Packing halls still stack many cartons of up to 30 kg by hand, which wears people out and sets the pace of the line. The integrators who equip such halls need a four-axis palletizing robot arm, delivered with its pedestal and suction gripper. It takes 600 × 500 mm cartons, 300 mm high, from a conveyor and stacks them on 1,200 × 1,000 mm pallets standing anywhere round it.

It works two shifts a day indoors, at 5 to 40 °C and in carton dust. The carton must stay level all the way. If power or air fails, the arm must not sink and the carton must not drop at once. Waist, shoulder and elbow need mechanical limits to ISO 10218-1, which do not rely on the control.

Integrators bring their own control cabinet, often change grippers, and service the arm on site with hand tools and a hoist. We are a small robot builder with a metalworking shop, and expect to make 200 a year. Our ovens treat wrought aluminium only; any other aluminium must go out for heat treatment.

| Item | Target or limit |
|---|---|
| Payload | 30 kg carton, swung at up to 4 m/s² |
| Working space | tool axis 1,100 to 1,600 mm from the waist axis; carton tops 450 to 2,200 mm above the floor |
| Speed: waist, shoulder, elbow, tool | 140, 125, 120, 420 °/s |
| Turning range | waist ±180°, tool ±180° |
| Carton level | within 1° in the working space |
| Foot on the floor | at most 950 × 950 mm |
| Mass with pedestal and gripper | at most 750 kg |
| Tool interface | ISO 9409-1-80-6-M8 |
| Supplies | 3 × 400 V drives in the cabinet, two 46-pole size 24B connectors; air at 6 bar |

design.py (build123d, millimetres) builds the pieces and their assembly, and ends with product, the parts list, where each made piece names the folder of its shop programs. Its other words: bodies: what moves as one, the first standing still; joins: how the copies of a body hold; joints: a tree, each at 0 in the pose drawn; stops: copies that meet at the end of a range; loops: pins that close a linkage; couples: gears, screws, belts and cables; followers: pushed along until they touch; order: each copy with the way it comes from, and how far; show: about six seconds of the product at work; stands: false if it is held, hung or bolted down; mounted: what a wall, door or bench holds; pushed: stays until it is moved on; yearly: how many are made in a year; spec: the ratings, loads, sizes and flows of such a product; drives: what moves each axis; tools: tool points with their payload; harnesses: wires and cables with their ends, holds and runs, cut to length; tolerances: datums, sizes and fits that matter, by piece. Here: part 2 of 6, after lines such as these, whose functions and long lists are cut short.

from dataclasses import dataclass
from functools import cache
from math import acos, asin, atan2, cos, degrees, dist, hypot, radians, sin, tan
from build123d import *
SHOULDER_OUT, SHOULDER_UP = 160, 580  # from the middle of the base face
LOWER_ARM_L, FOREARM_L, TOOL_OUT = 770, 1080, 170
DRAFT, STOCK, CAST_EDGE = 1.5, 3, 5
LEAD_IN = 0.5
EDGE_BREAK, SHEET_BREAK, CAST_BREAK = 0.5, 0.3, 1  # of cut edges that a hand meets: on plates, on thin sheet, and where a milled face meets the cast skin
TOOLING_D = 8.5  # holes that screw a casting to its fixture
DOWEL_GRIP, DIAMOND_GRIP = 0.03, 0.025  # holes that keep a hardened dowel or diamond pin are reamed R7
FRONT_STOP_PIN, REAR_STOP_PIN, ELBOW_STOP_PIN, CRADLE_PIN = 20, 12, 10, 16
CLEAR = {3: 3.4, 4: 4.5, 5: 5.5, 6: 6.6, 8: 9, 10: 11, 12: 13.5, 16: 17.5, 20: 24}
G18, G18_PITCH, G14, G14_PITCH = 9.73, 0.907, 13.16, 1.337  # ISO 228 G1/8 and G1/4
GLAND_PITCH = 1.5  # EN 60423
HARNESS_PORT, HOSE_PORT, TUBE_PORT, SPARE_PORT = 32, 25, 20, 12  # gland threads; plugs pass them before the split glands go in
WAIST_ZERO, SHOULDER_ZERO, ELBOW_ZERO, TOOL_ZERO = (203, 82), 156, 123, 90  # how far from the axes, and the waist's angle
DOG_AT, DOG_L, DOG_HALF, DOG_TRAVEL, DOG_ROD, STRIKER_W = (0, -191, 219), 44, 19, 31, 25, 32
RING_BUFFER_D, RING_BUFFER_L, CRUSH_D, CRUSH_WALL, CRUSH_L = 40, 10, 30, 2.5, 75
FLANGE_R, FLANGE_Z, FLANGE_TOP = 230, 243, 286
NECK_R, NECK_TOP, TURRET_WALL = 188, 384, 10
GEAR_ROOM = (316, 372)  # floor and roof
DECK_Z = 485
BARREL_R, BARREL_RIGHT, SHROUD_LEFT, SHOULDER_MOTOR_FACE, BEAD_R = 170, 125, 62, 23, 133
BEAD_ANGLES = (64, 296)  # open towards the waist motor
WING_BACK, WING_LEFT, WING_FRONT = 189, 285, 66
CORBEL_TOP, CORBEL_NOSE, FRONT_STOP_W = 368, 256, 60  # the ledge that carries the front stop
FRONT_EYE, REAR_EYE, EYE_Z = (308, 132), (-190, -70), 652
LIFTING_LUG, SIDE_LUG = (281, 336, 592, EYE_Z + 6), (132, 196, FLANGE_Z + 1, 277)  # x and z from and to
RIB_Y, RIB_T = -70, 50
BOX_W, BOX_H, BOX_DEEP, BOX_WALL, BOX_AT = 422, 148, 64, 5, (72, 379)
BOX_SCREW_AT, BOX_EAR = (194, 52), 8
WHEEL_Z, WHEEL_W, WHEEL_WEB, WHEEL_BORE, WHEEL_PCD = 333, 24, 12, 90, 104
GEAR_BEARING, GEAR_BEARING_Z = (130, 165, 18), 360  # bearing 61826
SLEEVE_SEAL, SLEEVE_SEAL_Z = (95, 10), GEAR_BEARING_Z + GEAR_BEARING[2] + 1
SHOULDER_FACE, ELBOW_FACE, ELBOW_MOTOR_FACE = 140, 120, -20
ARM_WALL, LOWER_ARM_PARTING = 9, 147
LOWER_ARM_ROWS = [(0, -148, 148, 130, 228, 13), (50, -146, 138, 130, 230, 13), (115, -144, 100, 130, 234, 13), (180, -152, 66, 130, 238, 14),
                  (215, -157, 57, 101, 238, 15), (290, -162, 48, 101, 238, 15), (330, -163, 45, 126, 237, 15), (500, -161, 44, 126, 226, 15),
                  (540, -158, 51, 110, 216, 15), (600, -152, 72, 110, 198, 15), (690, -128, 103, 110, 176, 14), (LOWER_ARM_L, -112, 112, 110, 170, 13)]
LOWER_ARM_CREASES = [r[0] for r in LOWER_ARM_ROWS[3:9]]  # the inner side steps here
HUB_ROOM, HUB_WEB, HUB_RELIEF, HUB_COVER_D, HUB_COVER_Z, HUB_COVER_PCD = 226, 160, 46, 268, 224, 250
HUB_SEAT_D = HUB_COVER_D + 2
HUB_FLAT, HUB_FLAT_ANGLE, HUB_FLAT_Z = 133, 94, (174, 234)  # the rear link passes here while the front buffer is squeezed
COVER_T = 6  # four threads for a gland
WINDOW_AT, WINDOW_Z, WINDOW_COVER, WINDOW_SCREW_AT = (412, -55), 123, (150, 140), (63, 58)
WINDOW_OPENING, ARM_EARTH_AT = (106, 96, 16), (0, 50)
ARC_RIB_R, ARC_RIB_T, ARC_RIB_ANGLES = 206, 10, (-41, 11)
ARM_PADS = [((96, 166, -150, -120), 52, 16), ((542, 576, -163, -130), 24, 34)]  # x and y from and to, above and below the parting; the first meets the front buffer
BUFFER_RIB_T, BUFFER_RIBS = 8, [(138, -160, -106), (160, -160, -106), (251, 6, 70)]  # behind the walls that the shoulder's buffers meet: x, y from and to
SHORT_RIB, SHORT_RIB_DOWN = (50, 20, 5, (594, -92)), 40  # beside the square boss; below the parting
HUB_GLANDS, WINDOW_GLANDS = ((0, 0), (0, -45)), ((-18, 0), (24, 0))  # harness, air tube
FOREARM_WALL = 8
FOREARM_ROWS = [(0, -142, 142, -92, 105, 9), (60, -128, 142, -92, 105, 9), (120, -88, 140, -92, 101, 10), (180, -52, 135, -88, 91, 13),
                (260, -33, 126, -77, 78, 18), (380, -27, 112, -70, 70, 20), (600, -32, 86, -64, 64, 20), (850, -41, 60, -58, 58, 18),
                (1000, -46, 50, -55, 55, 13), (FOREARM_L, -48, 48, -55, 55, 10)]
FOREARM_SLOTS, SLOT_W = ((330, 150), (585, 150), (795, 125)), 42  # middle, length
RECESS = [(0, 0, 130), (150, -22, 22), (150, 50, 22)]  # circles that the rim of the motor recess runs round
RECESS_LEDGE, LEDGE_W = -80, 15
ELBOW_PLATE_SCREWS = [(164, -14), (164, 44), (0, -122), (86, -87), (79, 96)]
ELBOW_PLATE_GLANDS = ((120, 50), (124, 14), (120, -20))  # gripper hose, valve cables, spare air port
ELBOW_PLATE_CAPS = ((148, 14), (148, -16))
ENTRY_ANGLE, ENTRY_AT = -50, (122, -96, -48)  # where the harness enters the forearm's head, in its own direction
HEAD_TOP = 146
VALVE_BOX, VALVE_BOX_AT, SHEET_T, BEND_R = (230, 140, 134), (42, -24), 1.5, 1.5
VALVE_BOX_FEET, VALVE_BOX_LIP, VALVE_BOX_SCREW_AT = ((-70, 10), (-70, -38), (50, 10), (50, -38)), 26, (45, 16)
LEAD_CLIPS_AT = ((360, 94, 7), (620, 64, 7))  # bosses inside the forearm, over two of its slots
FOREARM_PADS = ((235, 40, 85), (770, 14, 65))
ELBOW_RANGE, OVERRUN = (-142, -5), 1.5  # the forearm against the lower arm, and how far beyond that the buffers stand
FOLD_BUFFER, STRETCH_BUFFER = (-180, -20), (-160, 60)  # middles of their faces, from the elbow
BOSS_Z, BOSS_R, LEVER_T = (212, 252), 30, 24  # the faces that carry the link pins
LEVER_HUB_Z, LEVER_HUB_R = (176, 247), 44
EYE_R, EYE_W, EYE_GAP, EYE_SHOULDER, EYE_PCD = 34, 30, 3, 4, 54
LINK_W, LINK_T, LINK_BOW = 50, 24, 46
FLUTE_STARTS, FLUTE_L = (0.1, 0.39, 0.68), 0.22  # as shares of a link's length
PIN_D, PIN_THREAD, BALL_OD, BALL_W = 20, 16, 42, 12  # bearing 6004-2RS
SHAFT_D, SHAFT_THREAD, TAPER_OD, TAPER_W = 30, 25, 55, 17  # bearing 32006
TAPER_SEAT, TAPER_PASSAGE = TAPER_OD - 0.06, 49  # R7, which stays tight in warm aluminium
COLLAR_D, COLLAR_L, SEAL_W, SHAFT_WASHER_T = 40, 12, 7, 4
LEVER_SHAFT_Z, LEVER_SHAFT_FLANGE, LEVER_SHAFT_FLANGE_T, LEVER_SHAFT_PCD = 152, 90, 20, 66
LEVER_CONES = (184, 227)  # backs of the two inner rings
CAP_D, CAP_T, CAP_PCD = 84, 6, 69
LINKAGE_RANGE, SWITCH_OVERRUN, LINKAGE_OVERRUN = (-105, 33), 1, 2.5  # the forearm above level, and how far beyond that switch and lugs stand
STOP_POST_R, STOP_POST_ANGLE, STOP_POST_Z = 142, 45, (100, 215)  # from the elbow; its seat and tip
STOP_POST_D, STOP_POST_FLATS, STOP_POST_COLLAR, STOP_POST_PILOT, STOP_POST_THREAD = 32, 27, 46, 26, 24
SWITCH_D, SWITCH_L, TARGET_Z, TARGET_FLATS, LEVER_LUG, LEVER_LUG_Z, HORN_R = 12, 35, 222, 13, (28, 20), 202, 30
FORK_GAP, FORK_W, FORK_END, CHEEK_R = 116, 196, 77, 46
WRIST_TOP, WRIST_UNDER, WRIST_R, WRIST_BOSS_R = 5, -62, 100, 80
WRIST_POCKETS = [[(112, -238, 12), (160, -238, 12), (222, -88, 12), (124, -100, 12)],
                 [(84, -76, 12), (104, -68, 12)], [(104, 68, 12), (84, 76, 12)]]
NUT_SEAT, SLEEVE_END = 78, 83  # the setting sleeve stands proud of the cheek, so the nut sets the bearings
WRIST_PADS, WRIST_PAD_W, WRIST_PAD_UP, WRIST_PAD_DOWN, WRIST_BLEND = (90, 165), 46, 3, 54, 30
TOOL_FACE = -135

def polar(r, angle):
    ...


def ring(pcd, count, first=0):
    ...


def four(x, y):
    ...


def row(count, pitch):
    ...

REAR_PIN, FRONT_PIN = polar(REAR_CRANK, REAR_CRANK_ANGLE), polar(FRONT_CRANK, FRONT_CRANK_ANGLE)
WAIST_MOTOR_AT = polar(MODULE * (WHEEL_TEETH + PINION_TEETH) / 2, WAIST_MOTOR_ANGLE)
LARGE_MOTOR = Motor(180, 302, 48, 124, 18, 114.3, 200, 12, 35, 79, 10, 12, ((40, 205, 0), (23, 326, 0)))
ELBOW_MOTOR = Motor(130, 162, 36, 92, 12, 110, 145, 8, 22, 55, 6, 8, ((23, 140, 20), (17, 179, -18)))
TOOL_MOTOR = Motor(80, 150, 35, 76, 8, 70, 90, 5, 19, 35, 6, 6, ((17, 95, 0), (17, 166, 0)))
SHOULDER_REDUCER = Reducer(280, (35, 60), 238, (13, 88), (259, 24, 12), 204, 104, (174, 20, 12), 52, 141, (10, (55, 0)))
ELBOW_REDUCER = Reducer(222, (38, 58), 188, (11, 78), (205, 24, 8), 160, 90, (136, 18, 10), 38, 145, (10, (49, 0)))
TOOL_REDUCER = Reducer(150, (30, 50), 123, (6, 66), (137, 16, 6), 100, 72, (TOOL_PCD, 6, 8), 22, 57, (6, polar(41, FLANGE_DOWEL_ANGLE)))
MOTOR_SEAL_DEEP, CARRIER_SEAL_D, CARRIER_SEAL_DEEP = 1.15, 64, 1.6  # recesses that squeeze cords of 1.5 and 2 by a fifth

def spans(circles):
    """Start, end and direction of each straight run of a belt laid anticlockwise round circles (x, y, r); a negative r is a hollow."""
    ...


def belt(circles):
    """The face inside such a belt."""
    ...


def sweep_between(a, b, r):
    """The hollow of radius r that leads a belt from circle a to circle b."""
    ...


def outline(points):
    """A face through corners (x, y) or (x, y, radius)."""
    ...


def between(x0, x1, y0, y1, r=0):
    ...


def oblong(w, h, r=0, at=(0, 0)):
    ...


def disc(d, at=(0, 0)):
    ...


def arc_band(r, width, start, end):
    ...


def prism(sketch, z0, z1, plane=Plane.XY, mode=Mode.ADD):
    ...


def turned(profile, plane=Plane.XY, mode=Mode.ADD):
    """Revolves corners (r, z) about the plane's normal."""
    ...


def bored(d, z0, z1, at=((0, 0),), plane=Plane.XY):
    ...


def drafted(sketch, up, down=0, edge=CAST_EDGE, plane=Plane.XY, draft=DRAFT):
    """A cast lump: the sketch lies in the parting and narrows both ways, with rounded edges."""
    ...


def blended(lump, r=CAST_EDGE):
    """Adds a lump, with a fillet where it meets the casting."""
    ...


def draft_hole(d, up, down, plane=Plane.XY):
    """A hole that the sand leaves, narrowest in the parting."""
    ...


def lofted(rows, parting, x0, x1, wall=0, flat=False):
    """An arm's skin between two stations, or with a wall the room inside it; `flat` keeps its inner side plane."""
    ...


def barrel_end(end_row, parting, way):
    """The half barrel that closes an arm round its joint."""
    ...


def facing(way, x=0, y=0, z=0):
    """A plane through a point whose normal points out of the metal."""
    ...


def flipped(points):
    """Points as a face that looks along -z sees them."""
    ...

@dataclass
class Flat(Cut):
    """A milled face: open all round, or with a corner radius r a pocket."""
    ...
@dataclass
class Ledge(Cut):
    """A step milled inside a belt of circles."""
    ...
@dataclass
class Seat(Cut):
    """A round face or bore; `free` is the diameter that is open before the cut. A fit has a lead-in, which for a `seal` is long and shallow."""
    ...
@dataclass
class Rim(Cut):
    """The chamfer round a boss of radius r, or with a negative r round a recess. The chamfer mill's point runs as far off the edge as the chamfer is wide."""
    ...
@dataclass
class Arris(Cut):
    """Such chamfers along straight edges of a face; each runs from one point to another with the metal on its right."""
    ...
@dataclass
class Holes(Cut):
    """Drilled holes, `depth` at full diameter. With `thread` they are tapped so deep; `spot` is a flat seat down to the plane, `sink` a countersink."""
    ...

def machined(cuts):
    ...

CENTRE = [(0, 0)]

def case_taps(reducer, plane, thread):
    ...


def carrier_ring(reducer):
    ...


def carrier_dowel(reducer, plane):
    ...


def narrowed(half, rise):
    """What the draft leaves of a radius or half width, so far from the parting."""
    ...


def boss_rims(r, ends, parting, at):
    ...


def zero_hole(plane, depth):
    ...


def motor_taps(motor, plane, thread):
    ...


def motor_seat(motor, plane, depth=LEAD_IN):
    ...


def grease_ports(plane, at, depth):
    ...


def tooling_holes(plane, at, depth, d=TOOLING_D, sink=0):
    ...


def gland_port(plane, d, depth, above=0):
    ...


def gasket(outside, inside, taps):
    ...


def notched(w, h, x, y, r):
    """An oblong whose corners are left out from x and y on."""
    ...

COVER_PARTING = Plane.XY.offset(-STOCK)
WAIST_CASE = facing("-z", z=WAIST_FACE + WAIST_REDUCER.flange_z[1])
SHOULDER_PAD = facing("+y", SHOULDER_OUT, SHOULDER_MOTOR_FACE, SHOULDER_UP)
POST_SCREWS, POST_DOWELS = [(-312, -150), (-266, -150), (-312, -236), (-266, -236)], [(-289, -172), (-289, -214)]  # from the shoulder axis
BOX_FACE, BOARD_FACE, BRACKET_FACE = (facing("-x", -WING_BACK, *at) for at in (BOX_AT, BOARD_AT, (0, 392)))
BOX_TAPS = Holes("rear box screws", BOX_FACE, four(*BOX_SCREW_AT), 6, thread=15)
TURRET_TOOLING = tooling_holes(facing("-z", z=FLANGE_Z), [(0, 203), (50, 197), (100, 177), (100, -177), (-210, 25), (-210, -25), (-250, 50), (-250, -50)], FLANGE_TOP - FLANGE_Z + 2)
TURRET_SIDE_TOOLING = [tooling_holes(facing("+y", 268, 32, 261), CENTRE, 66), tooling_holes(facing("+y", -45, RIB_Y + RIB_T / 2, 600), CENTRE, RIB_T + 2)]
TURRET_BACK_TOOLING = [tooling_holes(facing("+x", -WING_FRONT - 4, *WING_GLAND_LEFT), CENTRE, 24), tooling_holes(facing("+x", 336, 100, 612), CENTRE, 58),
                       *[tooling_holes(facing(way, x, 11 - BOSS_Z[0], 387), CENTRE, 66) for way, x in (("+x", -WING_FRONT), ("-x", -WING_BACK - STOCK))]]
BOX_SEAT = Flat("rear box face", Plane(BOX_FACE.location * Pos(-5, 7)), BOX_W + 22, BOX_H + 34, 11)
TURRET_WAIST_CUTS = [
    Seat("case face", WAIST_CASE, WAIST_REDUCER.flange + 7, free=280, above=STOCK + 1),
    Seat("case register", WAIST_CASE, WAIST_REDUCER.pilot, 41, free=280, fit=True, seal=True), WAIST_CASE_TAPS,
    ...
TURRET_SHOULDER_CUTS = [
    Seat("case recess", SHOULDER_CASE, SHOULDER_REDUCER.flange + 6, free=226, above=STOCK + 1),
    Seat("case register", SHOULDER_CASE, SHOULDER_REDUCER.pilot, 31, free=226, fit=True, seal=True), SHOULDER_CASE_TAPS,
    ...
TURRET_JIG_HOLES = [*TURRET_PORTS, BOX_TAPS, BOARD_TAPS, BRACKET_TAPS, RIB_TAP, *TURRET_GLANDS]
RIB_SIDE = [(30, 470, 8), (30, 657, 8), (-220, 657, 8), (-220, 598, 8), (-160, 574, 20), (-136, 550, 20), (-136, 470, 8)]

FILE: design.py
def turret_skin():
    """Parted in the plane of the waist axis; Plane.XZ looks to the right."""
    side, shoulder = Plane.XZ, (SHOULDER_OUT, SHOULDER_UP)
    with BuildPart() as barrel:
        add(drafted(disc(2 * BARREL_R, shoulder), BARREL_RIGHT + STOCK, SHROUD_LEFT, 8, side))
        opening = belt([(*shoulder, 146), (230, 760, 40), (-50, 760, 40), (-50, 536, 40)])
        add(drafted(opening, SHROUD_LEFT + 1 - SHOULDER_MOTOR_FACE - STOCK, plane=side.offset(-SHROUD_LEFT - 1)), mode=Mode.SUBTRACT)
        add(drafted(arc_band(BEAD_R, 10, *BEAD_ANGLES), STOCK + 3, edge=2, plane=SHOULDER_PAD))  # bead round the motor's seat
    with BuildPart() as skin:
        turned([(0, FLANGE_Z), (FLANGE_R, FLANGE_Z), (FLANGE_R, FLANGE_TOP - 6, 5), (NECK_R, FLANGE_TOP, 8), (NECK_R, NECK_TOP, 12), (0, NECK_TOP + 12)])
        blended(drafted(between(200, 292, FLANGE_Z + 1, 277, 8), 32, 32, plane=side))  # lugs of the flange
        add(drafted(between(*SIDE_LUG, 6), 0, 204, 3, side).split(Plane((*polar(254, 48), 0), z_dir=(*polar(1, 48), 0)), Keep.BOTTOM))
        blended(drafted(between(-268, -200, 262, 277, 6), 70, 70, 2, side))
        blended(drafted(between(128, 152, 270, 376, 10), 122, 140, plane=side))  # ribs of the neck
        add(drafted(between(-46, -20, 270, 394, 12), 196, 198, plane=side))
        blended(drafted(between(-140, 58, 378, DECK_Z + 8, 16), 105, 230, plane=side))  # deck of the waist motor
        wing = [(-WING_BACK - 10, 298, 14), (-102, 298, 14), (-WING_FRONT, 342, 14), (-WING_FRONT, 442, 14), (-96, 478, 14), (-166, 478, 14), (-WING_BACK - 10, 458, 14)]
        add(drafted(outline(wing), BOSS_Z[0] + STOCK, WING_LEFT, plane=side).split(BOX_FACE.offset(STOCK), Keep.BOTTOM))
        blended(drafted(outline([(40, 350, 10), (180, 340, 10), (CORBEL_NOSE, 362, 10), (CORBEL_NOSE, 464, 10), (40, 480, 10)]), BARREL_RIGHT + STOCK, 22, plane=side), 2)  # saddle
        corbel = [(164, 318, 10), (CORBEL_NOSE + 3, 322, 10), (CORBEL_NOSE + 3, CORBEL_TOP + 9, 9), (164, CORBEL_TOP + 9, 9)]
        add(drafted(outline(corbel), BARREL_RIGHT + FRONT_STOP_W + STOCK, 18, 3, side))
        add(drafted(between(170, 208, 270, 356, 6), 40, 20, 3, side))  # its foot
        add(barrel.part)
        add(drafted(between(*LIFTING_LUG, 11), BARREL_RIGHT - 12, FRONT_EYE[1] + 28, plane=side))  # front lifting lug
        blended(drafted(outline(RIB_SIDE), RIB_T, plane=side.offset(-RIB_Y - RIB_T / 2)), 2)
        turned([(0, DECK_Z), (22, DECK_Z), (22, EYE_Z - 3, 4), (0, EYE_Z - 3)], facing("+z", -112, RIB_Y + 15))  # pillar of the rib
        floor = SHOULDER_FACE - SHOULDER_REDUCER.flange_z[1] + STOCK
        turned([(0, -40), (54, -40), (52, 0), (52.3, 10), (113, 10, 8), (116, floor), (145, floor), (147, BARREL_RIGHT + STOCK + 1), (0, BARREL_RIGHT + STOCK + 1)],
               facing("-y", SHOULDER_OUT, 0, SHOULDER_UP), Mode.SUBTRACT)
    return skin.part


def turret_gear_room():
    floor, roof = GEAR_ROOM
    ring_face, wall, boss = WAIST_CASE.origin.Z - STOCK, NECK_R - TURRET_WALL, GEAR_BEARING_Z + 1
    with BuildPart() as room:
        turned([(0, FLANGE_Z - 1), (FLANGE_R - 7, FLANGE_Z - 1), (FLANGE_R - 8, 270, 5), (180, 270, 3), (179, ring_face), (142, ring_face), (141, floor),
                (wall, floor, 6), (wall, roof, 6), (96, roof, 4), (95, boss), (79.5, boss), (79, SLEEVE_SEAL_Z - STOCK), (40, SLEEVE_SEAL_Z - STOCK), (39, 402), (0, 402)])
        prism(between(178, FLANGE_R, -STRIKER_W / 2, STRIKER_W / 2, 3), FLANGE_Z, 280, mode=Mode.SUBTRACT)  # striker of the waist stop
        prism(disc(72, WAIST_MOTOR_AT), floor + 10, DECK_Z - 14)
    return room.part


def turret_cable_room():
    shoulder = (SHOULDER_OUT, SHOULDER_UP)
    with BuildPart() as barrel:
        prism(disc(2 * (BARREL_R - 13), shoulder), -14, 38, Plane.XZ)
        prism(between(30, 202, 402, 480, 8), -10, 38, Plane.XZ)
        bored(252, -20, 50, [shoulder], Plane.XZ)
    with BuildPart() as saddle:
        prism(between(30, 202, 408, 470, 8), 34, 72, Plane.XZ)
        prism(between(NECK_R + 2, CORBEL_NOSE - 16, 342, 420, 8), -4, 72, Plane.XZ)  # hollow of the corbel
        bored(316, 30, 100, [shoulder], Plane.XZ)
    with BuildPart() as room:
        prism(outline([(-176, 316, 8), (-110, 316, 8), (-88, 346, 8), (-88, 452, 8), (-176, 452, 8)]), 12 - WING_LEFT, BOSS_Z[0] - 22, Plane.XZ)
        prism(disc(2 * NECK_R + 2), 300, 400, mode=Mode.SUBTRACT)
        prism(outline([(-122, 400, 8), (44, 400, 8), (44, 440, 8), (20, 461, 8), (-122, 461, 8)]), -216, 94, Plane.XZ)
        prism(outline([(-122, 440, 8), (20, 440, 8), (10, 480, 8), (-122, 480, 8)]), -30, 94, Plane.XZ)
        bored(92, 390, 470, [WAIST_MOTOR_AT])
        window = [(-90, 404, 8), (75, 404, 8), (75, 326, 8), (240, 326, 8), (240, 360, 8), (266, 360, 8), (266, 404, 8), (240, 404, 8), (240, 440, 8), (-90, 440, 8)]
        prism(outline(window), -WING_BACK - 16, -170, Plane.YZ)
        add([barrel.part, saddle.part])
    return room.part


def make_turret():
    with BuildPart() as turret:
        add(turret_skin())
        add(turret_gear_room(), mode=Mode.SUBTRACT)
        add(turret_cable_room(), mode=Mode.SUBTRACT)
        machined([TURRET_TOOLING, *TURRET_SIDE_TOOLING, *TURRET_BACK_TOOLING[1:], *TURRET_WAIST_CUTS, *TURRET_SHOULDER_CUTS, BOX_SEAT, *TURRET_JIG_HOLES])
    return turret.part


BOX_HOLES = Holes("screws", facing("+z", z=BOX_EAR), four(*BOX_SCREW_AT), CLEAR[6], BOX_EAR + 1, spot=13, above=3)
BOX_CUTS = [Flat("rim", facing("-z"), BOX_W + 10, BOX_H + 10), BOX_HOLES]


BOX_SLOPE = Plane((0, BOX_H / 2, 6), (1, 0, 0), (0, *polar(1, 33)))


def rear_box_skin():
    x, y = BOX_SCREW_AT
    with BuildPart() as skin:
        add(drafted(oblong(BOX_W, BOX_H, 9), BOX_DEEP + STOCK, plane=COVER_PARTING))
        split(bisect_by=BOX_SLOPE, keep=Keep.BOTTOM)
        for at in four(x + 12, y + 17):  # screw pockets
            add(drafted(oblong(60, 60, 9, at), BOX_DEEP - BOX_EAR - 1, edge=3, plane=facing("-z", z=BOX_DEEP + 1)), mode=Mode.SUBTRACT)
    return skin.part


def rear_box_hollow():
    x, y = BOX_SCREW_AT
    return notched(BOX_W - 2 * BOX_WALL, BOX_H - 2 * BOX_WALL, x - 24, y - 20, 8)


def rear_box_casting():
    with BuildPart() as hollow:
        add(drafted(rear_box_hollow(), BOX_DEEP + STOCK - BOX_WALL - 1, edge=3, plane=COVER_PARTING))
        split(bisect_by=BOX_SLOPE.offset(-BOX_WALL - 1), keep=Keep.BOTTOM)
    with BuildPart() as box:
        add(rear_box_skin())
        add(hollow.part, mode=Mode.SUBTRACT)
    return box.part


def make_rear_box():
    with BuildPart() as box:
        add(rear_box_casting())
        machined(BOX_CUTS)
    return box.part


def make_rear_box_gasket():
    return gasket(oblong(BOX_W, BOX_H, 9), rear_box_hollow(), BOX_TAPS)


BOSS_MID, BOSS_HALF = sum(BOSS_Z) / 2, (BOSS_Z[1] - BOSS_Z[0]) / 2
POST_FOOT_FRONT, POST_FLUTE = -246, ((-296, 50), (-290, 82))  # from the shoulder axis; the middle and one end of the flute in its outer side
POST_FLUTE_W, POST_FLUTE_DEEP = 22, 12
POST_HOLES = Holes("screws", facing("+z", z=BOSS_Z[0] + 24), POST_SCREWS, CLEAR[12], 25, spot=21, above=20)
POST_CLIP_TAP = Holes("clip screw", facing("+z", z=BOSS_MID + 15), [(-266, -200)], 6, thread=14)
POST_GATE = Flat("gate", facing("-y", -289, -261, BOSS_MID), 104, 30, above=5)
POST_CUTS = [Flat("inner faces", facing("-z", -290, -45, BOSS_Z[0]), 130, 460),
             Seat("nut face", facing("+z", *REAR_PIN, BOSS_Z[1]), 2 * BOSS_R + 6, above=STOCK + 1),
             Holes("link pin", facing("+z", z=BOSS_Z[1]), [REAR_PIN], PIN_D, 43, sink=PIN_D + 1, ream=True), POST_HOLES, POST_CLIP_TAP,
             Holes("dowels", facing("+z", z=BOSS_MID + 15), POST_DOWELS, 8, 38, ream=True), *boss_rims(BOSS_R, BOSS_Z, BOSS_MID, [REAR_PIN]),
             Rim("counterbore", POST_CLIP_TAP.plane, -POST_HOLES.spot / 2, POST_SCREWS, EDGE_BREAK)]


def link_post_casting():
    parting = Plane.XY.offset(BOSS_MID)
    with BuildPart() as post:
        x, y = REAR_PIN
        add(drafted(outline([(x - 20, y + 12, 10), (-328, -10, 300), (-338, -262, 16), (POST_FOOT_FRONT, -262, 16), (POST_FOOT_FRONT, -126, 16), (-288, -100, 40), (-286, -10, 300), (x + 20, y + 12, 10)]), 15, 15, plane=parting))
        blended(drafted(between(-329, POST_FOOT_FRONT - 7, -255, -132, 13), 0, BOSS_HALF + STOCK, 2, parting))
        blended(drafted(disc(2 * BOSS_R, REAR_PIN), BOSS_HALF + STOCK, BOSS_HALF + STOCK, 2, parting))
        with BuildSketch(mode=Mode.PRIVATE) as flute:
            SlotCenterPoint(*POST_FLUTE, POST_FLUTE_W)
        add(drafted(flute.face(), 0, POST_FLUTE_DEEP + 1, 4, POST_CLIP_TAP.plane.offset(1), 5), mode=Mode.SUBTRACT)
    return post.part


def make_link_post():
    with BuildPart() as post:
        add(link_post_casting())
        machined([*POST_CUTS, POST_GATE])
    return post.part


# ---------------------------------------------------------------- Lower arm
WINDOW_FACE = facing("-z", *WINDOW_AT, WINDOW_Z)
HUB_FLAT_PLANE = Plane(Rot(0, 0, HUB_FLAT_ANGLE) * Pos(HUB_FLAT, 0, HUB_FLAT_Z[1]))
SHOULDER_CARRIER_HOLES = Holes("shoulder carrier screws", facing("+z", z=HUB_WEB), carrier_ring(SHOULDER_REDUCER), CLEAR[12], 25, spot=25, above=4)
ELBOW_CARRIER_HOLES = Holes("elbow carrier screws", facing("+z", LOWER_ARM_L, 0, 154), carrier_ring(ELBOW_REDUCER), CLEAR[10], 39, spot=21, above=24)
HUB_COVER_TAPS = Holes("hub cover screws", facing("+z", z=HUB_COVER_Z), ring(HUB_COVER_PCD, 6, 30), 6, thread=14)
WINDOW_TAPS = Holes("window cover screws", WINDOW_FACE, four(*WINDOW_SCREW_AT) + [(0, y) for y in row(2, 2 * WINDOW_SCREW_AT[1])], 6, thread=16)
LEVER_SHAFT_TAPS = Holes("lever shaft screws", facing("+z", LOWER_ARM_L, 0, LEVER_SHAFT_Z), ring(LEVER_SHAFT_PCD, 6), 8, thread=20)
LEVER_SHAFT_FACE = LEVER_SHAFT_TAPS.plane.offset(6)
ELBOW_STOP_FACE = facing("-z", LOWER_ARM_L - 172, 20, 108)
ELBOW_STOP_TAPS = Holes("elbow stop screws", facing("-z", LOWER_ARM_L, 0, 108), flipped([(-166, 6), (-186, 34)]), 12, thread=24)
ELBOW_STOP_PINS = Holes("elbow stop dowels", ELBOW_STOP_TAPS.plane, flipped([(-191, 4), (-160, 36)]), ELBOW_STOP_PIN - DOWEL_GRIP, 18, ream=True)
ARM_DOWELS = [carrier_dowel(SHOULDER_REDUCER, facing("-z", z=SHOULDER_FACE)), carrier_dowel(ELBOW_REDUCER, facing("-z", LOWER_ARM_L, 0, ELBOW_FACE))]
ZERO_LUGS = [facing("-z", 0, SHOULDER_ZERO, 131), facing("-z", LOWER_ARM_L, ELBOW_ZERO, 111)]  # lower arm upright, forearm level
ARM_BOSS = Holes("user hole", facing("-z", 266, 22, 98), CENTRE, 8, thread=15)
SQUARE_BOSS = Holes("user hole", facing("-z", 606, -46, 107), CENTRE, 8, thread=15)
ARM_EARTH_TAP = Holes("earth screw", facing("+z", z=HUB_WEB), [ARM_EARTH_AT], 6, thread=12.5, spot=40, above=4)  # kept free of paint
LOWER_ARM_CUTS = [
    Seat("shoulder face", facing("-z", z=SHOULDER_FACE - 8), SHOULDER_REDUCER.pilot + 6, free=190, above=3),
    Seat("shoulder register", facing("-z", z=SHOULDER_FACE - 8), SHOULDER_REDUCER.carrier, 8, free=HUB_RELIEF - 4, fit=True),
    Seat("elbow face", facing("-z", LOWER_ARM_L, 0, ELBOW_FACE - 7), ELBOW_REDUCER.pilot + 2, free=148, above=4),
    Seat("elbow register", facing("-z", LOWER_ARM_L, 0, ELBOW_FACE - 7), ELBOW_REDUCER.carrier, 7, free=HUB_RELIEF - 4, fit=True),
    *[Seat("O-ring recess", facing("-z", x, 0, face), CARRIER_SEAL_D, CARRIER_SEAL_DEEP, free=HUB_RELIEF - 4) for x, face in ((0, SHOULDER_FACE), (LOWER_ARM_L, ELBOW_FACE))],
    Flat("window face", WINDOW_FACE, WINDOW_COVER[0] + 6, WINDOW_COVER[1] + 16, 11, 5), WINDOW_TAPS,
    Flat("elbow stop face", ELBOW_STOP_FACE, 82, 80, 11), ELBOW_STOP_TAPS, ELBOW_STOP_PINS, *ARM_DOWELS, ARM_BOSS, SQUARE_BOSS,
    *[zero_hole(lug, LOWER_ARM_PARTING + 8 - lug.origin.Z) for lug in ZERO_LUGS],
    Seat("hub cover seat", facing("+z", z=HUB_COVER_Z), HUB_SEAT_D, free=HUB_ROOM - 6, above=14), HUB_COVER_TAPS, SHOULDER_CARRIER_HOLES, ARM_EARTH_TAP,
    Flat("rim ends", facing("+z", -9, HUB_FLAT, HUB_COVER_Z), 100, 50, 11, 8),  # the seat's rim stops short of the hub's flat
    Seat("lever shaft face", LEVER_SHAFT_FACE, LEVER_SHAFT_FLANGE + 12, free=HUB_RELIEF - 4, above=STOCK + 1),
    Seat("lever shaft register", LEVER_SHAFT_FACE, LEVER_SHAFT_FLANGE, 6, free=HUB_RELIEF - 4, fit=True), LEVER_SHAFT_TAPS, ELBOW_CARRIER_HOLES]
LOWER_ARM_PORTS = [grease_ports(facing("+z", z=HUB_WEB + 2), CENTRE, 25), grease_ports(LEVER_SHAFT_TAPS.plane.offset(-1), CENTRE, 34)]
LOWER_ARM_GATE = Flat("gate", facing("+x", LOWER_ARM_L + 111, 0, LOWER_ARM_PARTING), 90, 90, above=6)


def lower_arm_lofts(start, end, wall=0):
    stations = [start, *LOWER_ARM_CREASES, end]
    return [lofted(LOWER_ARM_ROWS, LOWER_ARM_PARTING, x0, x1, wall, flat=True) for x0, x1 in zip(stations, stations[1:])]


def lower_arm_skin():
    parting = Plane.XY.offset(LOWER_ARM_PARTING)
    with BuildPart() as skin:
        add(lower_arm_lofts(0, LOWER_ARM_L))
        add(barrel_end(LOWER_ARM_ROWS[0], LOWER_ARM_PARTING, -1))
        add(barrel_end(LOWER_ARM_ROWS[-1], LOWER_ARM_PARTING, 1))
        add(drafted(oblong(WINDOW_COVER[0] + 2, WINDOW_COVER[1] + 4, 12), 8 + STOCK, edge=2, plane=WINDOW_FACE.offset(-8)))
        add(drafted(oblong(72, 68, 8, tuple(ELBOW_STOP_FACE.origin)[:2]), 0, LOWER_ARM_PARTING + STOCK - ELBOW_STOP_FACE.origin.Z, 2, parting))
        for sides, up, down in ARM_PADS:
            add(drafted(between(*sides, 4), up, down, 3, parting))
        add(drafted(oblong(*SHORT_RIB), 0, SHORT_RIB_DOWN, 2, parting))
        add(drafted(disc(24), 6, edge=2, plane=ARM_BOSS.plane.offset(-6)))
        add(drafted(oblong(24, 24, 4), 6, edge=2, plane=SQUARE_BOSS.plane.offset(-6)))
        add(drafted(arc_band(ARC_RIB_R, ARC_RIB_T, *ARC_RIB_ANGLES), 0, 34, 3, Plane.XY.offset(136)))
        for lug in ZERO_LUGS:
            add(drafted(oblong(24, 36, 9, (lug.origin.X, lug.origin.Y - 9)), 6, LOWER_ARM_PARTING - lug.origin.Z, 2, parting))
        for x, face, reducer in ((0, SHOULDER_FACE, SHOULDER_REDUCER), (LOWER_ARM_L, ELBOW_FACE, ELBOW_REDUCER)):
            add(drafted(disc(reducer.carrier - 2 * STOCK), 12 - STOCK, edge=3, plane=facing("+z", x, 0, face - 12)), mode=Mode.SUBTRACT)
            add(drafted(disc(HUB_RELIEF), 8, edge=2, plane=facing("+z", x, 0, face - 5)), mode=Mode.SUBTRACT)
        add(drafted(between(0, 40, -90, 90, 10), 0, HUB_FLAT_Z[1] - HUB_FLAT_Z[0], plane=HUB_FLAT_PLANE), mode=Mode.SUBTRACT)
        add(drafted(oblong(24, 76, 6, (LOWER_ARM_L + 101, 0)), 11, 6, 2, parting))  # gate pad
        add(drafted(disc(168), 0, 20, 3, LEVER_SHAFT_FACE.offset(20 + STOCK)), mode=Mode.SUBTRACT)
        add(drafted(disc(HUB_RELIEF), 0, 12, 2, LEVER_SHAFT_FACE.offset(5)), mode=Mode.SUBTRACT)
    return skin.part


def lower_arm_room():
    with BuildPart() as room:
        add(lower_arm_lofts(76, LOWER_ARM_L - 36, ARM_WALL))
        bored(HUB_SEAT_D + 2 * ARM_WALL, 100, 240)
        prism(between(70, 125, 60, 130), 100, 240, mode=Mode.SUBTRACT)  # the room ends bluntly between the hub and the upper wall
        bored(186, 100, 240, [(LOWER_ARM_L, 0)])
        prism(oblong(62, 110, 12, (-3, -25)), -25, 0, ELBOW_STOP_FACE, Mode.SUBTRACT)
        for x, *across in BUFFER_RIBS:
            prism(between(x - BUFFER_RIB_T / 2, x + BUFFER_RIB_T / 2, *across, 3), 100, 240, mode=Mode.SUBTRACT)
        for boss in (ARM_BOSS, SQUARE_BOSS):  # keeps its hole blind
            bored(20, -26, 0, plane=boss.plane)
        turned([(0, HUB_WEB + 2), (HUB_ROOM / 2, HUB_WEB + 2, 8), (HUB_ROOM / 2, 224), (HUB_ROOM / 2 - 2, 280), (0, 280)])
        prism(between(-100, 50, HUB_WEB + 6, 202, 10), 40, 160, Plane.YZ)
        add(drafted(oblong(*WINDOW_OPENING), 70, plane=WINDOW_FACE.offset(-24)))
    return room.part


def make_lower_arm():
    with BuildPart() as arm:
        add(lower_arm_skin())
        add(lower_arm_room(), mode=Mode.SUBTRACT)
        machined([*LOWER_ARM_CUTS, *LOWER_ARM_PORTS, LOWER_ARM_GATE])
    return arm.part


def gland_taps(at):
    return [Holes("gland port", facing("+z", z=COVER_T), [p], d, thread=COVER_T + 4, pitch=GLAND_PITCH) for p, d in zip(at, (HARNESS_PORT, TUBE_PORT))]


def hub_cover_blank():
    with BuildPart() as cover:
        prism(disc(HUB_COVER_D), 0, COVER_T)
        bored(CLEAR[6], 0, COVER_T, HUB_COVER_TAPS.at)
    return cover.part


def make_hub_cover():
    with BuildPart() as cover:
        add(hub_cover_blank())
        machined(gland_taps(HUB_GLANDS))
    return cover.part


def window_cover_blank():
    with BuildPart() as cover:
        prism(oblong(*WINDOW_COVER, 12), 0, COVER_T)
        bored(CLEAR[6], 0, COVER_T, WINDOW_TAPS.at)
    return cover.part


def make_window_cover():
    with BuildPart() as cover:
        add(window_cover_blank())
        machined(gland_taps(WINDOW_GLANDS))
    return cover.part


def make_hub_gasket():
    return gasket(disc(HUB_COVER_D - 2), disc(HUB_ROOM + 8), HUB_COVER_TAPS)


def make_window_gasket():
    return gasket(oblong(*WINDOW_COVER, 12), oblong(*WINDOW_OPENING), WINDOW_TAPS)


# ---------------------------------------------------------------- Forearm
ELBOW_PAD, ELBOW_CASE = facing("-z", z=ELBOW_MOTOR_FACE), facing("+z", z=ELBOW_FACE - ELBOW_REDUCER.flange_z[1])
LEDGE_FACE = facing("-z", z=RECESS_LEDGE)

VALVE_BOX_FACE = Plane((VALVE_BOX_AT[0], HEAD_TOP, VALVE_BOX_AT[1]), (1, 0, 0), (0, 1, 0))
ENTRY_FACE = Plane(Rot(0, 0, ENTRY_ANGLE) * facing("+x", *ENTRY_AT).location)
TIP_FACE, WRIST_CONE = FORK_GAP / 2 - 4, FORK_GAP / 2 - COLLAR_L
ELBOW_MOTOR_TAPS, ELBOW_CASE_TAPS = motor_taps(ELBOW_MOTOR, ELBOW_PAD, 16), case_taps(ELBOW_REDUCER, ELBOW_CASE, 23)
ELBOW_PLATE_TAPS = Holes("elbow plate screws", LEDGE_FACE, flipped(ELBOW_PLATE_SCREWS), 5, thread=11.5)
VALVE_BOX_TAPS = Holes("valve box screws", VALVE_BOX_FACE, VALVE_BOX_FEET, 6, thread=26)
HEAD_CLIP_TAP = Holes("clip screw", facing("-x", -141, 0, 0), CENTRE, 6, thread=16)
ELBOW_PORTS = grease_ports(ELBOW_PAD.offset(STOCK), [(-78, 0), (0, -78)], 34)
ENTRY_PORT = gland_port(ENTRY_FACE, HARNESS_PORT, 30)
TIP_GLANDS = [gland_port(facing("+z", x, 8, 56), HOSE_PORT, 16) for x in (945, 895)]
LEAD_CLIP_TAPS = [Holes("clip screw", facing("+y", x, y + 22, z), CENTRE, 6, thread=25) for x, y, z in LEAD_CLIPS_AT]
PAD_TAPS = [Holes("user holes", facing("-z", x, y, -z), [(0, v) for v in row(2, 26)], 6, thread=17) for x, y, z in FOREARM_PADS]
LUG_Z = (60, 101)
STOP_POST_AT = polar(STOP_POST_R, STOP_POST_ANGLE)
STOP_POST_FACE = facing("+z", *STOP_POST_AT, STOP_POST_Z[0])
STOP_POST_TAP = Holes("stop post", STOP_POST_FACE.offset(-8), CENTRE, STOP_POST_THREAD, thread=32, pitch=1.5)
FOREARM_DRAIN = tooling_holes(facing("-z", 1005, -24, -56), CENTRE, 114)
FOREARM_CUTS = [
    Ledge("plate ledge", LEDGE_FACE, flipped(RECESS)[::-1], 13), ELBOW_PLATE_TAPS,
    Flat("motor face", ELBOW_PAD, 138, 138, 11), *motor_seat(ELBOW_MOTOR, ELBOW_PAD), ELBOW_MOTOR_TAPS,
    Seat("motor register", facing("+z", z=6), ELBOW_MOTOR.spigot, 30, free=96),
    Seat("case face", ELBOW_CASE, ELBOW_REDUCER.flange + 4, free=176, above=STOCK + 1),
    Seat("case register", ELBOW_CASE, ELBOW_REDUCER.pilot, 23, free=176, fit=True, seal=True), ELBOW_CASE_TAPS,
    *[cut for way, side in (("-z", -1), ("+z", 1)) for cut in (
        Seat("tip face", facing(way, FOREARM_L, 0, side * TIP_FACE), 72, free=36, above=2),
        Seat("wrist bearing seat", facing(way, FOREARM_L, 0, side * TIP_FACE), TAPER_SEAT, TIP_FACE - WRIST_CONE + TAPER_W, free=36, fit=True))],
    Seat("wrist shaft passage", facing("+z", FOREARM_L, 0, WRIST_CONE - TAPER_W), TAPER_PASSAGE, 2 * (WRIST_CONE - TAPER_W) + 1, free=36),
    Seat("stop post seat", STOP_POST_FACE, STOP_POST_COLLAR + 2, above=6), Seat("stop post register", STOP_POST_FACE, STOP_POST_PILOT, 8, fit=True),
    *[Seat("gland seat", port.plane, port.d + 13, above=3) for port in TIP_GLANDS], zero_hole(facing("+z", -ELBOW_ZERO, 0, 105), 14)]
FOREARM_FLATS = [Flat("valve box face", VALVE_BOX_FACE, 200, 160, above=5), Flat("clip face", HEAD_CLIP_TAP.plane, 40, 100, above=2)]
FOREARM_JIG_HOLES = [ELBOW_PORTS, VALVE_BOX_TAPS, HEAD_CLIP_TAP, ENTRY_PORT, *TIP_GLANDS, *LEAD_CLIP_TAPS, *PAD_TAPS, STOP_POST_TAP]


def stop_lugs():
    """Each lug is drawn as it lies on its buffer, and turned back with the forearm."""
    (_, fold), (_, stretch) = FOLD_BUFFER, STRETCH_BUFFER
    return [Rot(0, 0, OVERRUN - ELBOW_RANGE[0]) * outline([(-138, fold, 4), (-204, fold, 4), (-204, -50, 20), (-182, -116, 4), (-160, -90, 4)]),
            Rot(0, 0, -OVERRUN - ELBOW_RANGE[1]) * outline([(-106, stretch, 4), (-170, stretch, 4), (-160, 76, 10), (-66, 116, 4)])]


def forearm_skin():
    floor = ELBOW_CASE.origin.Z + STOCK
    along, across, side = ENTRY_AT
    with BuildPart() as skin:
        add(lofted(FOREARM_ROWS, 0, 0, FOREARM_L))
        add(barrel_end(FOREARM_ROWS[0], 0, -1))
        add(barrel_end(FOREARM_ROWS[-1], 0, 1))
        add(drafted(between(-46, 112, 112, HEAD_TOP + 4, 9), 44, 70))  # pad of the valve box
        add(drafted(between(60, along, across - 27, across + 30, 6), 12, 28 - side, plane=Plane.XY.rotated((0, 0, ENTRY_ANGLE))))  # harness boss
        for x, y, z in FOREARM_PADS:
            add(drafted(oblong(24, 52, 10, (x, y)), 0, z, 3))
        add(drafted(disc(STOP_POST_COLLAR + 10), 6 + STOCK, edge=2, plane=STOP_POST_FACE.offset(-6)))
        for lug in stop_lugs():
            add(drafted(lug, LUG_Z[1] - LUG_Z[0], edge=2, plane=Plane.XY.offset(LUG_Z[0])))
        turned([(0, -24), (51, -24), (50, 0), (50.2, 5), (89, 5, 6), (91, floor), (115, floor), (116.5, 106), (0, 106)], mode=Mode.SUBTRACT)
        draft_hole(36, 56, 56, facing("+z", FOREARM_L))
    return skin.part


def forearm_room():
    with BuildPart() as room:
        add(lofted(FOREARM_ROWS, 0, 70, FOREARM_L - 40, FOREARM_WALL))
        turned([(0, -62), (129, -62, 6), (129, 28, 6), (0, 28)])
        turned([(0, -40), (99, -40), (99, 30), (126, 30), (126, 110), (0, 110)], mode=Mode.SUBTRACT)  # the reducer's housing
        prism(between(60, STOP_POST_AT[0] + 28, STOP_POST_AT[1] - 32, HEAD_TOP, 24), STOP_POST_Z[0] - 36, 110, mode=Mode.SUBTRACT)  # boss of the stop post
        prism(belt([(x, y, r + 7) for x, y, r in RECESS]), -100, -64, mode=Mode.SUBTRACT)
        prism(disc(HARNESS_PORT + 2), -85, -18, ENTRY_FACE)
        for x, y, _ in LEAD_CLIPS_AT:
            prism(oblong(20, 34, 6), 0, 30, facing("+y", x, y), Mode.SUBTRACT)
        add(drafted(belt([(x, y, r - LEDGE_W + 1) for x, y, r in RECESS]), 0, 110, 3, Plane.XY.offset(ELBOW_MOTOR_FACE - STOCK)))
        for x, length in FOREARM_SLOTS:
            prism(belt([(x + end * (length - SLOT_W) / 2, 0, SLOT_W / 2) for end in (-1, 1)]), 5, 52, Plane.XZ)
    return room.part


def make_forearm():
    with BuildPart() as arm:
        add(forearm_skin())
        add(forearm_room(), mode=Mode.SUBTRACT)
        machined([*FOREARM_CUTS, *FOREARM_FLATS, *FOREARM_JIG_HOLES, FOREARM_DRAIN])
    return arm.part


ELBOW_PLATE_PORTS = [Holes("port", facing("+z", z=COVER_T), [p], d, thread=COVER_T + 4, pitch=pitch)
                     for p, d, pitch in zip(flipped(ELBOW_PLATE_GLANDS), (HOSE_PORT, TUBE_PORT, G14), (GLAND_PITCH, GLAND_PITCH, G14_PITCH))]
CAPPED_PORTS = Holes("capped ports", facing("+z", z=COVER_T), flipped(ELBOW_PLATE_CAPS), SPARE_PORT, thread=COVER_T + 4, pitch=GLAND_PITCH)


def elbow_plate_blank():
    gap = ELBOW_MOTOR.frame / 2 + 3
    with BuildPart() as plate:
        prism(belt([(x, y, r - 1) for x, y, r in flipped(RECESS)[::-1]]), 0, COVER_T)
        prism(outline([(gap, -150), (gap, gap, 12), (-gap, gap), (-gap, 150), (-150, 150), (-150, -150)]), 0, COVER_T, mode=Mode.SUBTRACT)
        bored(CLEAR[5], 0, COVER_T, ELBOW_PLATE_TAPS.at)
    return plate.part


def make_elbow_plate():
    with BuildPart() as plate:
        add(elbow_plate_blank())
        machined([*ELBOW_PLATE_PORTS, CAPPED_PORTS])
    return plate.part


# ---------------------------------------------------------------- Lever and links
LEVER_CAP_TAPS = Holes("cap screws", facing("+z", z=LEVER_HUB_Z[1]), ring(CAP_PCD, 4, 45), 5, thread=13)


def post_angles(beyond):
    """Where the stop post stands against the lever, so far beyond each end of the forearm's range."""
    return [STOP_POST_ANGLE + end + side * beyond for end, side in zip(LINKAGE_RANGE, (-1, 1))]


LUG_ANGLES = post_angles(LINKAGE_OVERRUN + degrees(asin(RING_BUFFER_D / 2 / STOP_POST_R)))
HORNS = [(*polar(STOP_POST_R, angle), HORN_R) for angle in LUG_ANGLES]
TARGET_TAPS = Holes("switch targets", facing("-z", z=TARGET_Z), flipped([polar(STOP_POST_R, angle) for angle in post_angles(SWITCH_OVERRUN + degrees(TARGET_FLATS / 2 / STOP_POST_R))]),
                    8, thread=14.5, spot=19, above=3)
LEVER_CUTS = [
    Seat("hub face", facing("-z", z=LEVER_HUB_Z[0]), 2 * LEVER_HUB_R + 4, above=STOCK + 1),
    Seat("inner bearing seat", facing("-z", z=LEVER_HUB_Z[0]), TAPER_SEAT, LEVER_CONES[0] + TAPER_W - LEVER_HUB_Z[0], fit=True),
    Seat("pin faces", facing("-z", z=BOSS_Z[0]), 2 * BOSS_R + 6, above=STOCK + 1, at=flipped([REAR_PIN, FRONT_PIN])), TARGET_TAPS,
    Seat("pin faces", facing("+z", z=BOSS_Z[1]), 2 * BOSS_R + 6, above=STOCK + 1, at=[REAR_PIN, FRONT_PIN]),
    Seat("cap face", LEVER_CAP_TAPS.plane, 2 * LEVER_HUB_R + 4, above=STOCK + 1),
    Seat("outer bearing seat", LEVER_CAP_TAPS.plane, TAPER_SEAT, LEVER_HUB_Z[1] - LEVER_CONES[1] + TAPER_W, fit=True),
    Seat("shaft passage", facing("+z", z=LEVER_CONES[1] - TAPER_W), TAPER_PASSAGE, 10), LEVER_CAP_TAPS,
    Holes("link pins", facing("+z", z=BOSS_Z[1]), [REAR_PIN, FRONT_PIN], PIN_D, 43, sink=PIN_D + 1, ream=True),
    *boss_rims(LEVER_HUB_R, LEVER_HUB_Z, BOSS_MID, CENTRE), *boss_rims(BOSS_R, BOSS_Z, BOSS_MID, [REAR_PIN, FRONT_PIN])]
LEVER_TOOLING = tooling_holes(facing("+z", z=BOSS_MID + LEVER_T / 2), [(-76, 48), (36, 72)], LEVER_T + 1)
LEVER_GATE = Flat("gate", facing("-y", HORNS[0][0], HORNS[0][1] - HORN_R + 1.5, BOSS_MID), 40, 24, above=5)


def lever_casting():
    parting = Plane.XY.offset(BOSS_MID)
    with BuildPart() as lever:
        front, rear, (horn, hump) = (*FRONT_PIN, 24), (*REAR_PIN, 24), HORNS
        web = belt([horn, sweep_between(horn, front, 220), front, sweep_between(front, hump, 120), hump, sweep_between(hump, rear, 240), rear, sweep_between(rear, horn, 560)])
        add(drafted(web, LEVER_T / 2, LEVER_T / 2, plane=parting))
        blended(drafted(disc(2 * LEVER_HUB_R), LEVER_HUB_Z[1] + STOCK - BOSS_MID, BOSS_MID - LEVER_HUB_Z[0] + STOCK, 2, parting), 3)
        for pin in (REAR_PIN, FRONT_PIN):
            blended(drafted(disc(2 * BOSS_R, pin), BOSS_HALF + STOCK, BOSS_HALF + STOCK, 2, parting))
        for angle, side in zip(LUG_ANGLES, (-1, 1)):
            lug = oblong(*LEVER_LUG, 5, (STOP_POST_R, side * LEVER_LUG[1] / 2))
            add(drafted(lug, 0, BOSS_MID - LEVER_LUG_Z, 2, parting.rotated((0, 0, angle))))
        add(drafted(oblong(32, 12, 3, (horn[0], horn[1] - HORN_R + 6)), LEVER_T / 2 - 0.5, 4, 0, parting))  # gate pad
        draft_hole(36, 20, 60, parting)
    return lever.part


def make_lever():
    with BuildPart() as lever:
        add(lever_casting())
        machined([*LEVER_CUTS, LEVER_TOOLING, LEVER_GATE])
    return lever.part


LINK_GATE = Flat("gate", facing("-x", 1.5 - EYE_R, 0, EYE_W / 2), 30, 40, above=5)


def link_cuts(length):
    eyes, outer = [(0, 0), (length, 0)], facing("+z", z=EYE_W)
    return [Seat("inner faces", facing("-z"), 2 * EYE_R + 4, above=STOCK + 1, at=eyes), Seat("outer faces", outer, 2 * EYE_R + 4, above=STOCK + 1, at=eyes),
            Seat("bearing seats", outer, BALL_OD, EYE_W - EYE_SHOULDER, fit=True, at=eyes), Seat("passages", facing("-z"), 36, EYE_SHOULDER + 0.5, at=eyes),
            Holes("cap screws", outer, [(x + u, v) for x, _ in eyes for u, v in ring(EYE_PCD, 4, 45)], 4, thread=12), *boss_rims(EYE_R, (0, EYE_W), EYE_W / 2, eyes)]


def link_path(length, bow):
    return Edge.make_three_point_arc((0, 0), (length / 2, -bow), (length, 0)) if bow else Edge.make_line((0, 0), (length, 0))


def link_lands(length, bow):
    """The tops of the solid places between the flutes."""
    middles = [link_path(length, bow) @ ((a + FLUTE_L + b) / 2) for a, b in zip(FLUTE_STARTS, FLUTE_STARTS[1:])]
    return [(round(at.X, 1), round(at.Y, 1), (EYE_W + LINK_T) / 2) for at in middles]


def link_tooling(length, bow):  # holes for the fixture
    return tooling_holes(facing("+z", z=EYE_W), [tuple(link_path(length, bow) @ t)[:2] for t in (0.11, 0.89)], EYE_W, CLEAR[6])


def link_casting(length, bow):
    """An I-section bar between two eyes, with three long flutes a side."""
    parting = Plane.XY.offset(EYE_W / 2)
    path = link_path(length, bow)

    def band(start, end, width):
        with BuildSketch() as sketch:
            if bow:
                SlotArc(path.trim(start, end), width)
            else:
                SlotCenterPoint(path @ ((start + end) / 2), path @ end, width)
        return sketch.face() if sketch.face().normal_at().Z > 0 else -sketch.face()

    with BuildPart() as link:
        add(drafted(band(0, 1, LINK_W), LINK_T / 2, LINK_T / 2, 4, parting))
        for start in FLUTE_STARTS:
            flute = band(start, start + FLUTE_L, LINK_W - 24)
            add(drafted(flute, 0, 7, 3, parting.offset(LINK_T / 2 + 1), 5), mode=Mode.SUBTRACT)
            add(drafted(flute, 7, 0, 3, parting.offset(-LINK_T / 2 - 1), 5), mode=Mode.SUBTRACT)
        for x in (0, length):
            blended(drafted(disc(2 * EYE_R, (x, 0)), EYE_W / 2 + STOCK, EYE_W / 2 + STOCK, 2, parting), 3)
    return link.part


def make_rear_link():
    with BuildPart() as link:
        add(link_casting(LOWER_ARM_L, LINK_BOW))
        machined([*link_cuts(LOWER_ARM_L), link_tooling(LOWER_ARM_L, LINK_BOW), LINK_GATE])
    return link.part


def make_front_link():
    with BuildPart() as link:
        add(link_casting(FOREARM_L, 0))
        machined([*link_cuts(FOREARM_L), link_tooling(FOREARM_L, 0), LINK_GATE])
    return link.part


# ---------------------------------------------------------------- Wrist
TOOL_PAD, TOOL_CASE = facing("+z", TOOL_OUT, 0, WRIST_TOP), facing("-z", TOOL_OUT, 0, TOOL_FACE + TOOL_REDUCER.flange_z[1])
TOOL_MOTOR_TAPS, TOOL_CASE_TAPS = motor_taps(TOOL_MOTOR, TOOL_PAD, 10), case_taps(TOOL_REDUCER, TOOL_CASE, 18)
CHEEK_TAPS = [Holes("cap screws", facing(way, y=side * FORK_W / 2), ring(CAP_PCD, 4, 45), 5, thread=13) for way, side in (("+y", 1), ("-y", -1))]
WRIST_PORTS = grease_ports(TOOL_PAD.offset(STOCK), [(0, 51), (0, -51)], 30)
WRIST_DRAIN = tooling_holes(TOOL_PAD.offset(STOCK), [(-30, -160), (40, -100), (-68, 69)], 16, sink=TOOLING_D + 1)
WRIST_CLIP_TAP = Holes("clip screw", facing("+y", 134, 1 - BOSS_Z[0], 70), CENTRE, 6, thread=14)
WRIST_LINK_FACE = facing("-y", FRONT_PIN[0], -BOSS_Z[1], FRONT_PIN[1])
WRIST_POST, LINK_FACE_SIDE = [(*FRONT_PIN, BOSS_R), (102, -20, 10), (164, -20, 10)], 64
WRIST_CUTS = [
    Seat("case face", TOOL_CASE, 2 * WRIST_BOSS_R + 6, free=110, above=STOCK + 1), Seat("case register", TOOL_CASE, TOOL_REDUCER.pilot, 19, free=110, fit=True, seal=True), TOOL_CASE_TAPS,
    Rim("reducer's boss", TOOL_CASE, narrowed(WRIST_BOSS_R + 1.5, TOOL_CASE.origin.Z)),
    Flat("fork, lower part", facing("-z", z=-26), 2 * FORK_END, FORK_GAP, 11, -26 - WRIST_UNDER + 1),
    Flat("fork", facing("+z", z=-27), 2 * FORK_END, FORK_GAP, 11, CHEEK_R + 28),
    Seat("motor register", facing("-z", TOOL_OUT, 0, -14), TOOL_MOTOR.spigot, 23, free=56),
    Flat("motor face", TOOL_PAD, 88, 88, 11), *motor_seat(TOOL_MOTOR, TOOL_PAD), TOOL_MOTOR_TAPS,
    *[Seat("cap face", taps.plane, CAP_D + 2, above=2 * STOCK + 1) for taps in CHEEK_TAPS], *CHEEK_TAPS,
    *[Seat("pocket for head or nut", taps.plane, TAPER_OD, FORK_W / 2 - NUT_SEAT) for taps in CHEEK_TAPS],
    Seat("shaft bore", facing("+y", y=NUT_SEAT), SHAFT_D, NUT_SEAT - FORK_GAP / 2 + 1, fit=True),
    Seat("sleeve bore", facing("-y", y=-NUT_SEAT), COLLAR_D, NUT_SEAT - FORK_GAP / 2 + 1, fit=True),
    *[cut for x in WRIST_PADS for face in [facing("+y", x, WRIST_R + 2, -28)] for cut in (Flat("user pad", face, 58, 76, 11), Holes("user holes", face, four(13, 14), 6, thread=12, sink=7))],
    zero_hole(facing("-z", TOOL_OUT + TOOL_ZERO, 0, WRIST_UNDER), 24), Holes("way for the mastering pin", TOOL_PAD.offset(STOCK), [(TOOL_ZERO, 0)], TOOLING_D, 48, sink=TOOLING_D + 1),
    Seat("nut face", facing("+y", FRONT_PIN[0], -BOSS_Z[0], FRONT_PIN[1]), 36, above=6), Seat("clip seat", WRIST_CLIP_TAP.plane, 54, above=4), WRIST_CLIP_TAP,
    Flat("link face", WRIST_LINK_FACE, 2 * BOSS_R + 30, 140, 11, 6), Holes("link pin", WRIST_LINK_FACE, CENTRE, PIN_D, 47, ream=True)]


def wrist_edges():
    """Round the user pads, across the end of the fork, and down both sides of the link face."""
    top, foot = WRIST_PAD_W / 2, narrowed(WRIST_PAD_W / 2, WRIST_PAD_DOWN)
    corners = [(-top, WRIST_PAD_UP), (top, WRIST_PAD_UP), (foot, -WRIST_PAD_DOWN), (-foot, -WRIST_PAD_DOWN)]
    pads = [Arris("user pad", facing("+y", x, WRIST_R + 2), [run], EDGE_BREAK) for x in WRIST_PADS for run in zip(corners, corners[1:] + corners[:1])]
    (rear, _, down), _, (_, front, up) = spans(WRIST_POST)
    sides = [([p + LINK_FACE_SIDE * u for p, u in zip(rear, down)], rear), (front, [p - LINK_FACE_SIDE * u for p, u in zip(front, up)])]
    fork = [Arris("fork", facing(way, z=z), [[(FORK_END, y) for y in row(2, FORK_GAP - 26)]]) for way, z in (("-z", WRIST_UNDER), ("+z", WRIST_TOP + STOCK))]
    return [*pads, *fork, Arris("link face", facing("-y", y=-BOSS_Z[1]), sides)]


def wrist_cheeks(way):
    """Their part in the cope (1) or in the drag (-1). The chamfer that is cast on their inner edges outlasts the milling of the fork."""
    half, pivot, shoulder = FORK_W / 2 + STOCK, (0, 0, CHEEK_R), (100, -6, 10)
    with BuildPart() as cheeks:
        prism(belt([pivot, (55, WRIST_UNDER + 21, 20), (100, WRIST_UNDER + 11, 10), shoulder, sweep_between(shoulder, pivot, 80)]), FORK_GAP / 2 - STOCK - 1, half + 5, Plane.XZ)
        chamfer(cheeks.faces().sort_by(Axis.Y)[-1].edges(), STOCK + 1 + CAST_BREAK)
        split(bisect_by=Plane((0, -half, 0), (1, 0, 0), (0, -1, way * tan(radians(DRAFT)))), keep=Keep.BOTTOM)
        fillet(cheeks.faces().sort_by(Axis.Y)[0].edges(), CAST_BREAK)
        split(bisect_by=Plane.XY, keep=Keep.TOP if way > 0 else Keep.BOTTOM)
        mirror(about=Plane.XZ)
    return cheeks.part


def wrist_casting():
    """Parted level with the pivot."""
    floor = TOOL_CASE.origin.Z - STOCK
    with BuildPart() as post:
        prism(belt(WRIST_POST), BOSS_Z[0] - 20, BOSS_Z[1] + 20, Plane.XZ)
        add(drafted(between(60, 200, -BOSS_Z[1] - 6.5, 4 - BOSS_Z[0], 8), 220, 0, 0, draft=1.05), mode=Mode.INTERSECT)
        fillet([e for e in post.edges() if e.bounding_box().size.Y < 10 and abs(e.center().Z) > 1e-3], CAST_EDGE)
    with BuildPart() as blend:
        y, z = 2.5 - BOSS_Z[0], WRIST_TOP + STOCK - 0.5
        prism(outline([(y - 8, 0), (y + WRIST_BLEND + 1, 0), (y + WRIST_BLEND + 1, z), (y, z, WRIST_BLEND), (y, z + WRIST_BLEND + 1), (y - 8, z + WRIST_BLEND + 1)]), 90, 180, Plane.YZ)
        add(drafted(between(99, 166, -240, -160), 60, edge=0), mode=Mode.INTERSECT)
    with BuildPart() as wrist:
        plan = belt([(TOOL_OUT, 0, WRIST_R), (60, WRIST_R - 12, 12), (60, 12 - WRIST_R, 12), (20, -170, -66), (94, -252, 12), (172, -252, 12)])
        add(drafted(plan, WRIST_TOP + STOCK, -WRIST_UNDER, 6))
        add([wrist_cheeks(1), wrist_cheeks(-1), post.part, blend.part])
        for x in WRIST_PADS:
            add(drafted(oblong(WRIST_PAD_W, 24, 3, (x, WRIST_R - 7)), WRIST_PAD_UP, WRIST_PAD_DOWN, 2))
        blended(drafted(disc(2 * WRIST_BOSS_R + 3, (TOOL_OUT, 0)), 0, -floor, 2))
        gap = FORK_GAP / 2 - STOCK
        for way, z in (("-z", 70), ("+z", -70)):
            add(drafted(between(-80, 74, -gap - 1, gap + 1, 12), 70, edge=0, plane=facing(way, z=z)), mode=Mode.SUBTRACT)
        turned([(0, floor), (59, floor), (57.5, -13, 3), (30.6, -13), (30, 0), (30.4, 12), (0, 12)], facing("+z", TOOL_OUT), Mode.SUBTRACT)
        for pocket in WRIST_POCKETS:
            add(drafted(belt(pocket), -WRIST_UNDER - 3, edge=4, plane=Plane.XY.offset(WRIST_UNDER - 1)), mode=Mode.SUBTRACT)
    return wrist.part


def make_wrist_housing():
    with BuildPart() as wrist:
        add(wrist_casting())
        machined([*WRIST_CUTS, WRIST_PORTS, WRIST_DRAIN])
        for edge in wrist_edges():
            machined([edge])
    return wrist.part


# ---------------------------------------------------------------- Turned pieces: outlines of (r, z), anticlockwise
def chamfered(profile, size=LEAD_IN):
    """Breaks each square outside corner, but for those of small drilled holes."""
    out = []
    for before, corner, after in zip([profile[-1], *profile], profile, [*profile[1:], profile[0]]):
        u, v = (Vector(before) - Vector(corner)).normalized(), (Vector(after) - Vector(corner)).normalized()
        square = corner[0] > 7 and v.cross(u).Z > 0.99
        out += [(corner[0] + w.X * size, corner[1] + w.Y * size) for w in (u, v)] if square else [corner]
    return out


def stepped(outside, inside=(), start=0, nose=()):
    """Steps of (diameter, up to z), outside and in the bore; the corners (r, z) of a nose follow the last step outside."""
    def side(steps):
        return [(d / 2, z) for (d, top), (_, foot) in zip(steps, [(0, start), *steps]) for z in (foot, top)]
    return chamfered(side(outside) + list(nose) + side(inside or [(0, outside[-1][1])])[::-1])


def lathe_piece(profile, cuts=()):
    with BuildPart() as piece:
        turned(profile)
        machined(cuts)
    return piece.part


PINION_Z = WHEEL_Z - 2
PINION_SEAT, PINION_RELIEF, END_SCREW_GRIP = DECK_Z - LARGE_MOTOR.shaft_l - PINION_Z, (44, 6), 15
KEYWAY_TO = LARGE_MOTOR.shaft / 2 + 3.3  # DIN 6885, 10 x 8
JOURNAL, PIN_JOURNAL, THREAD_RELIEF = SHAFT_D - 0.01, PIN_D - 0.01, 4
PIN_END, PIN_FLATS, PIN_FLATS_L = 26, 11, 7
PIN_GRIP = EYE_SHOULDER + 2 * BALL_W + EYE_GAP + 2 * BOSS_HALF
LEVER_SHAFT_GRIP, WRIST_SHAFT_GRIP = LEVER_CONES[1] - LEVER_SHAFT_Z, NUT_SEAT + SLEEVE_END - THREAD_RELIEF
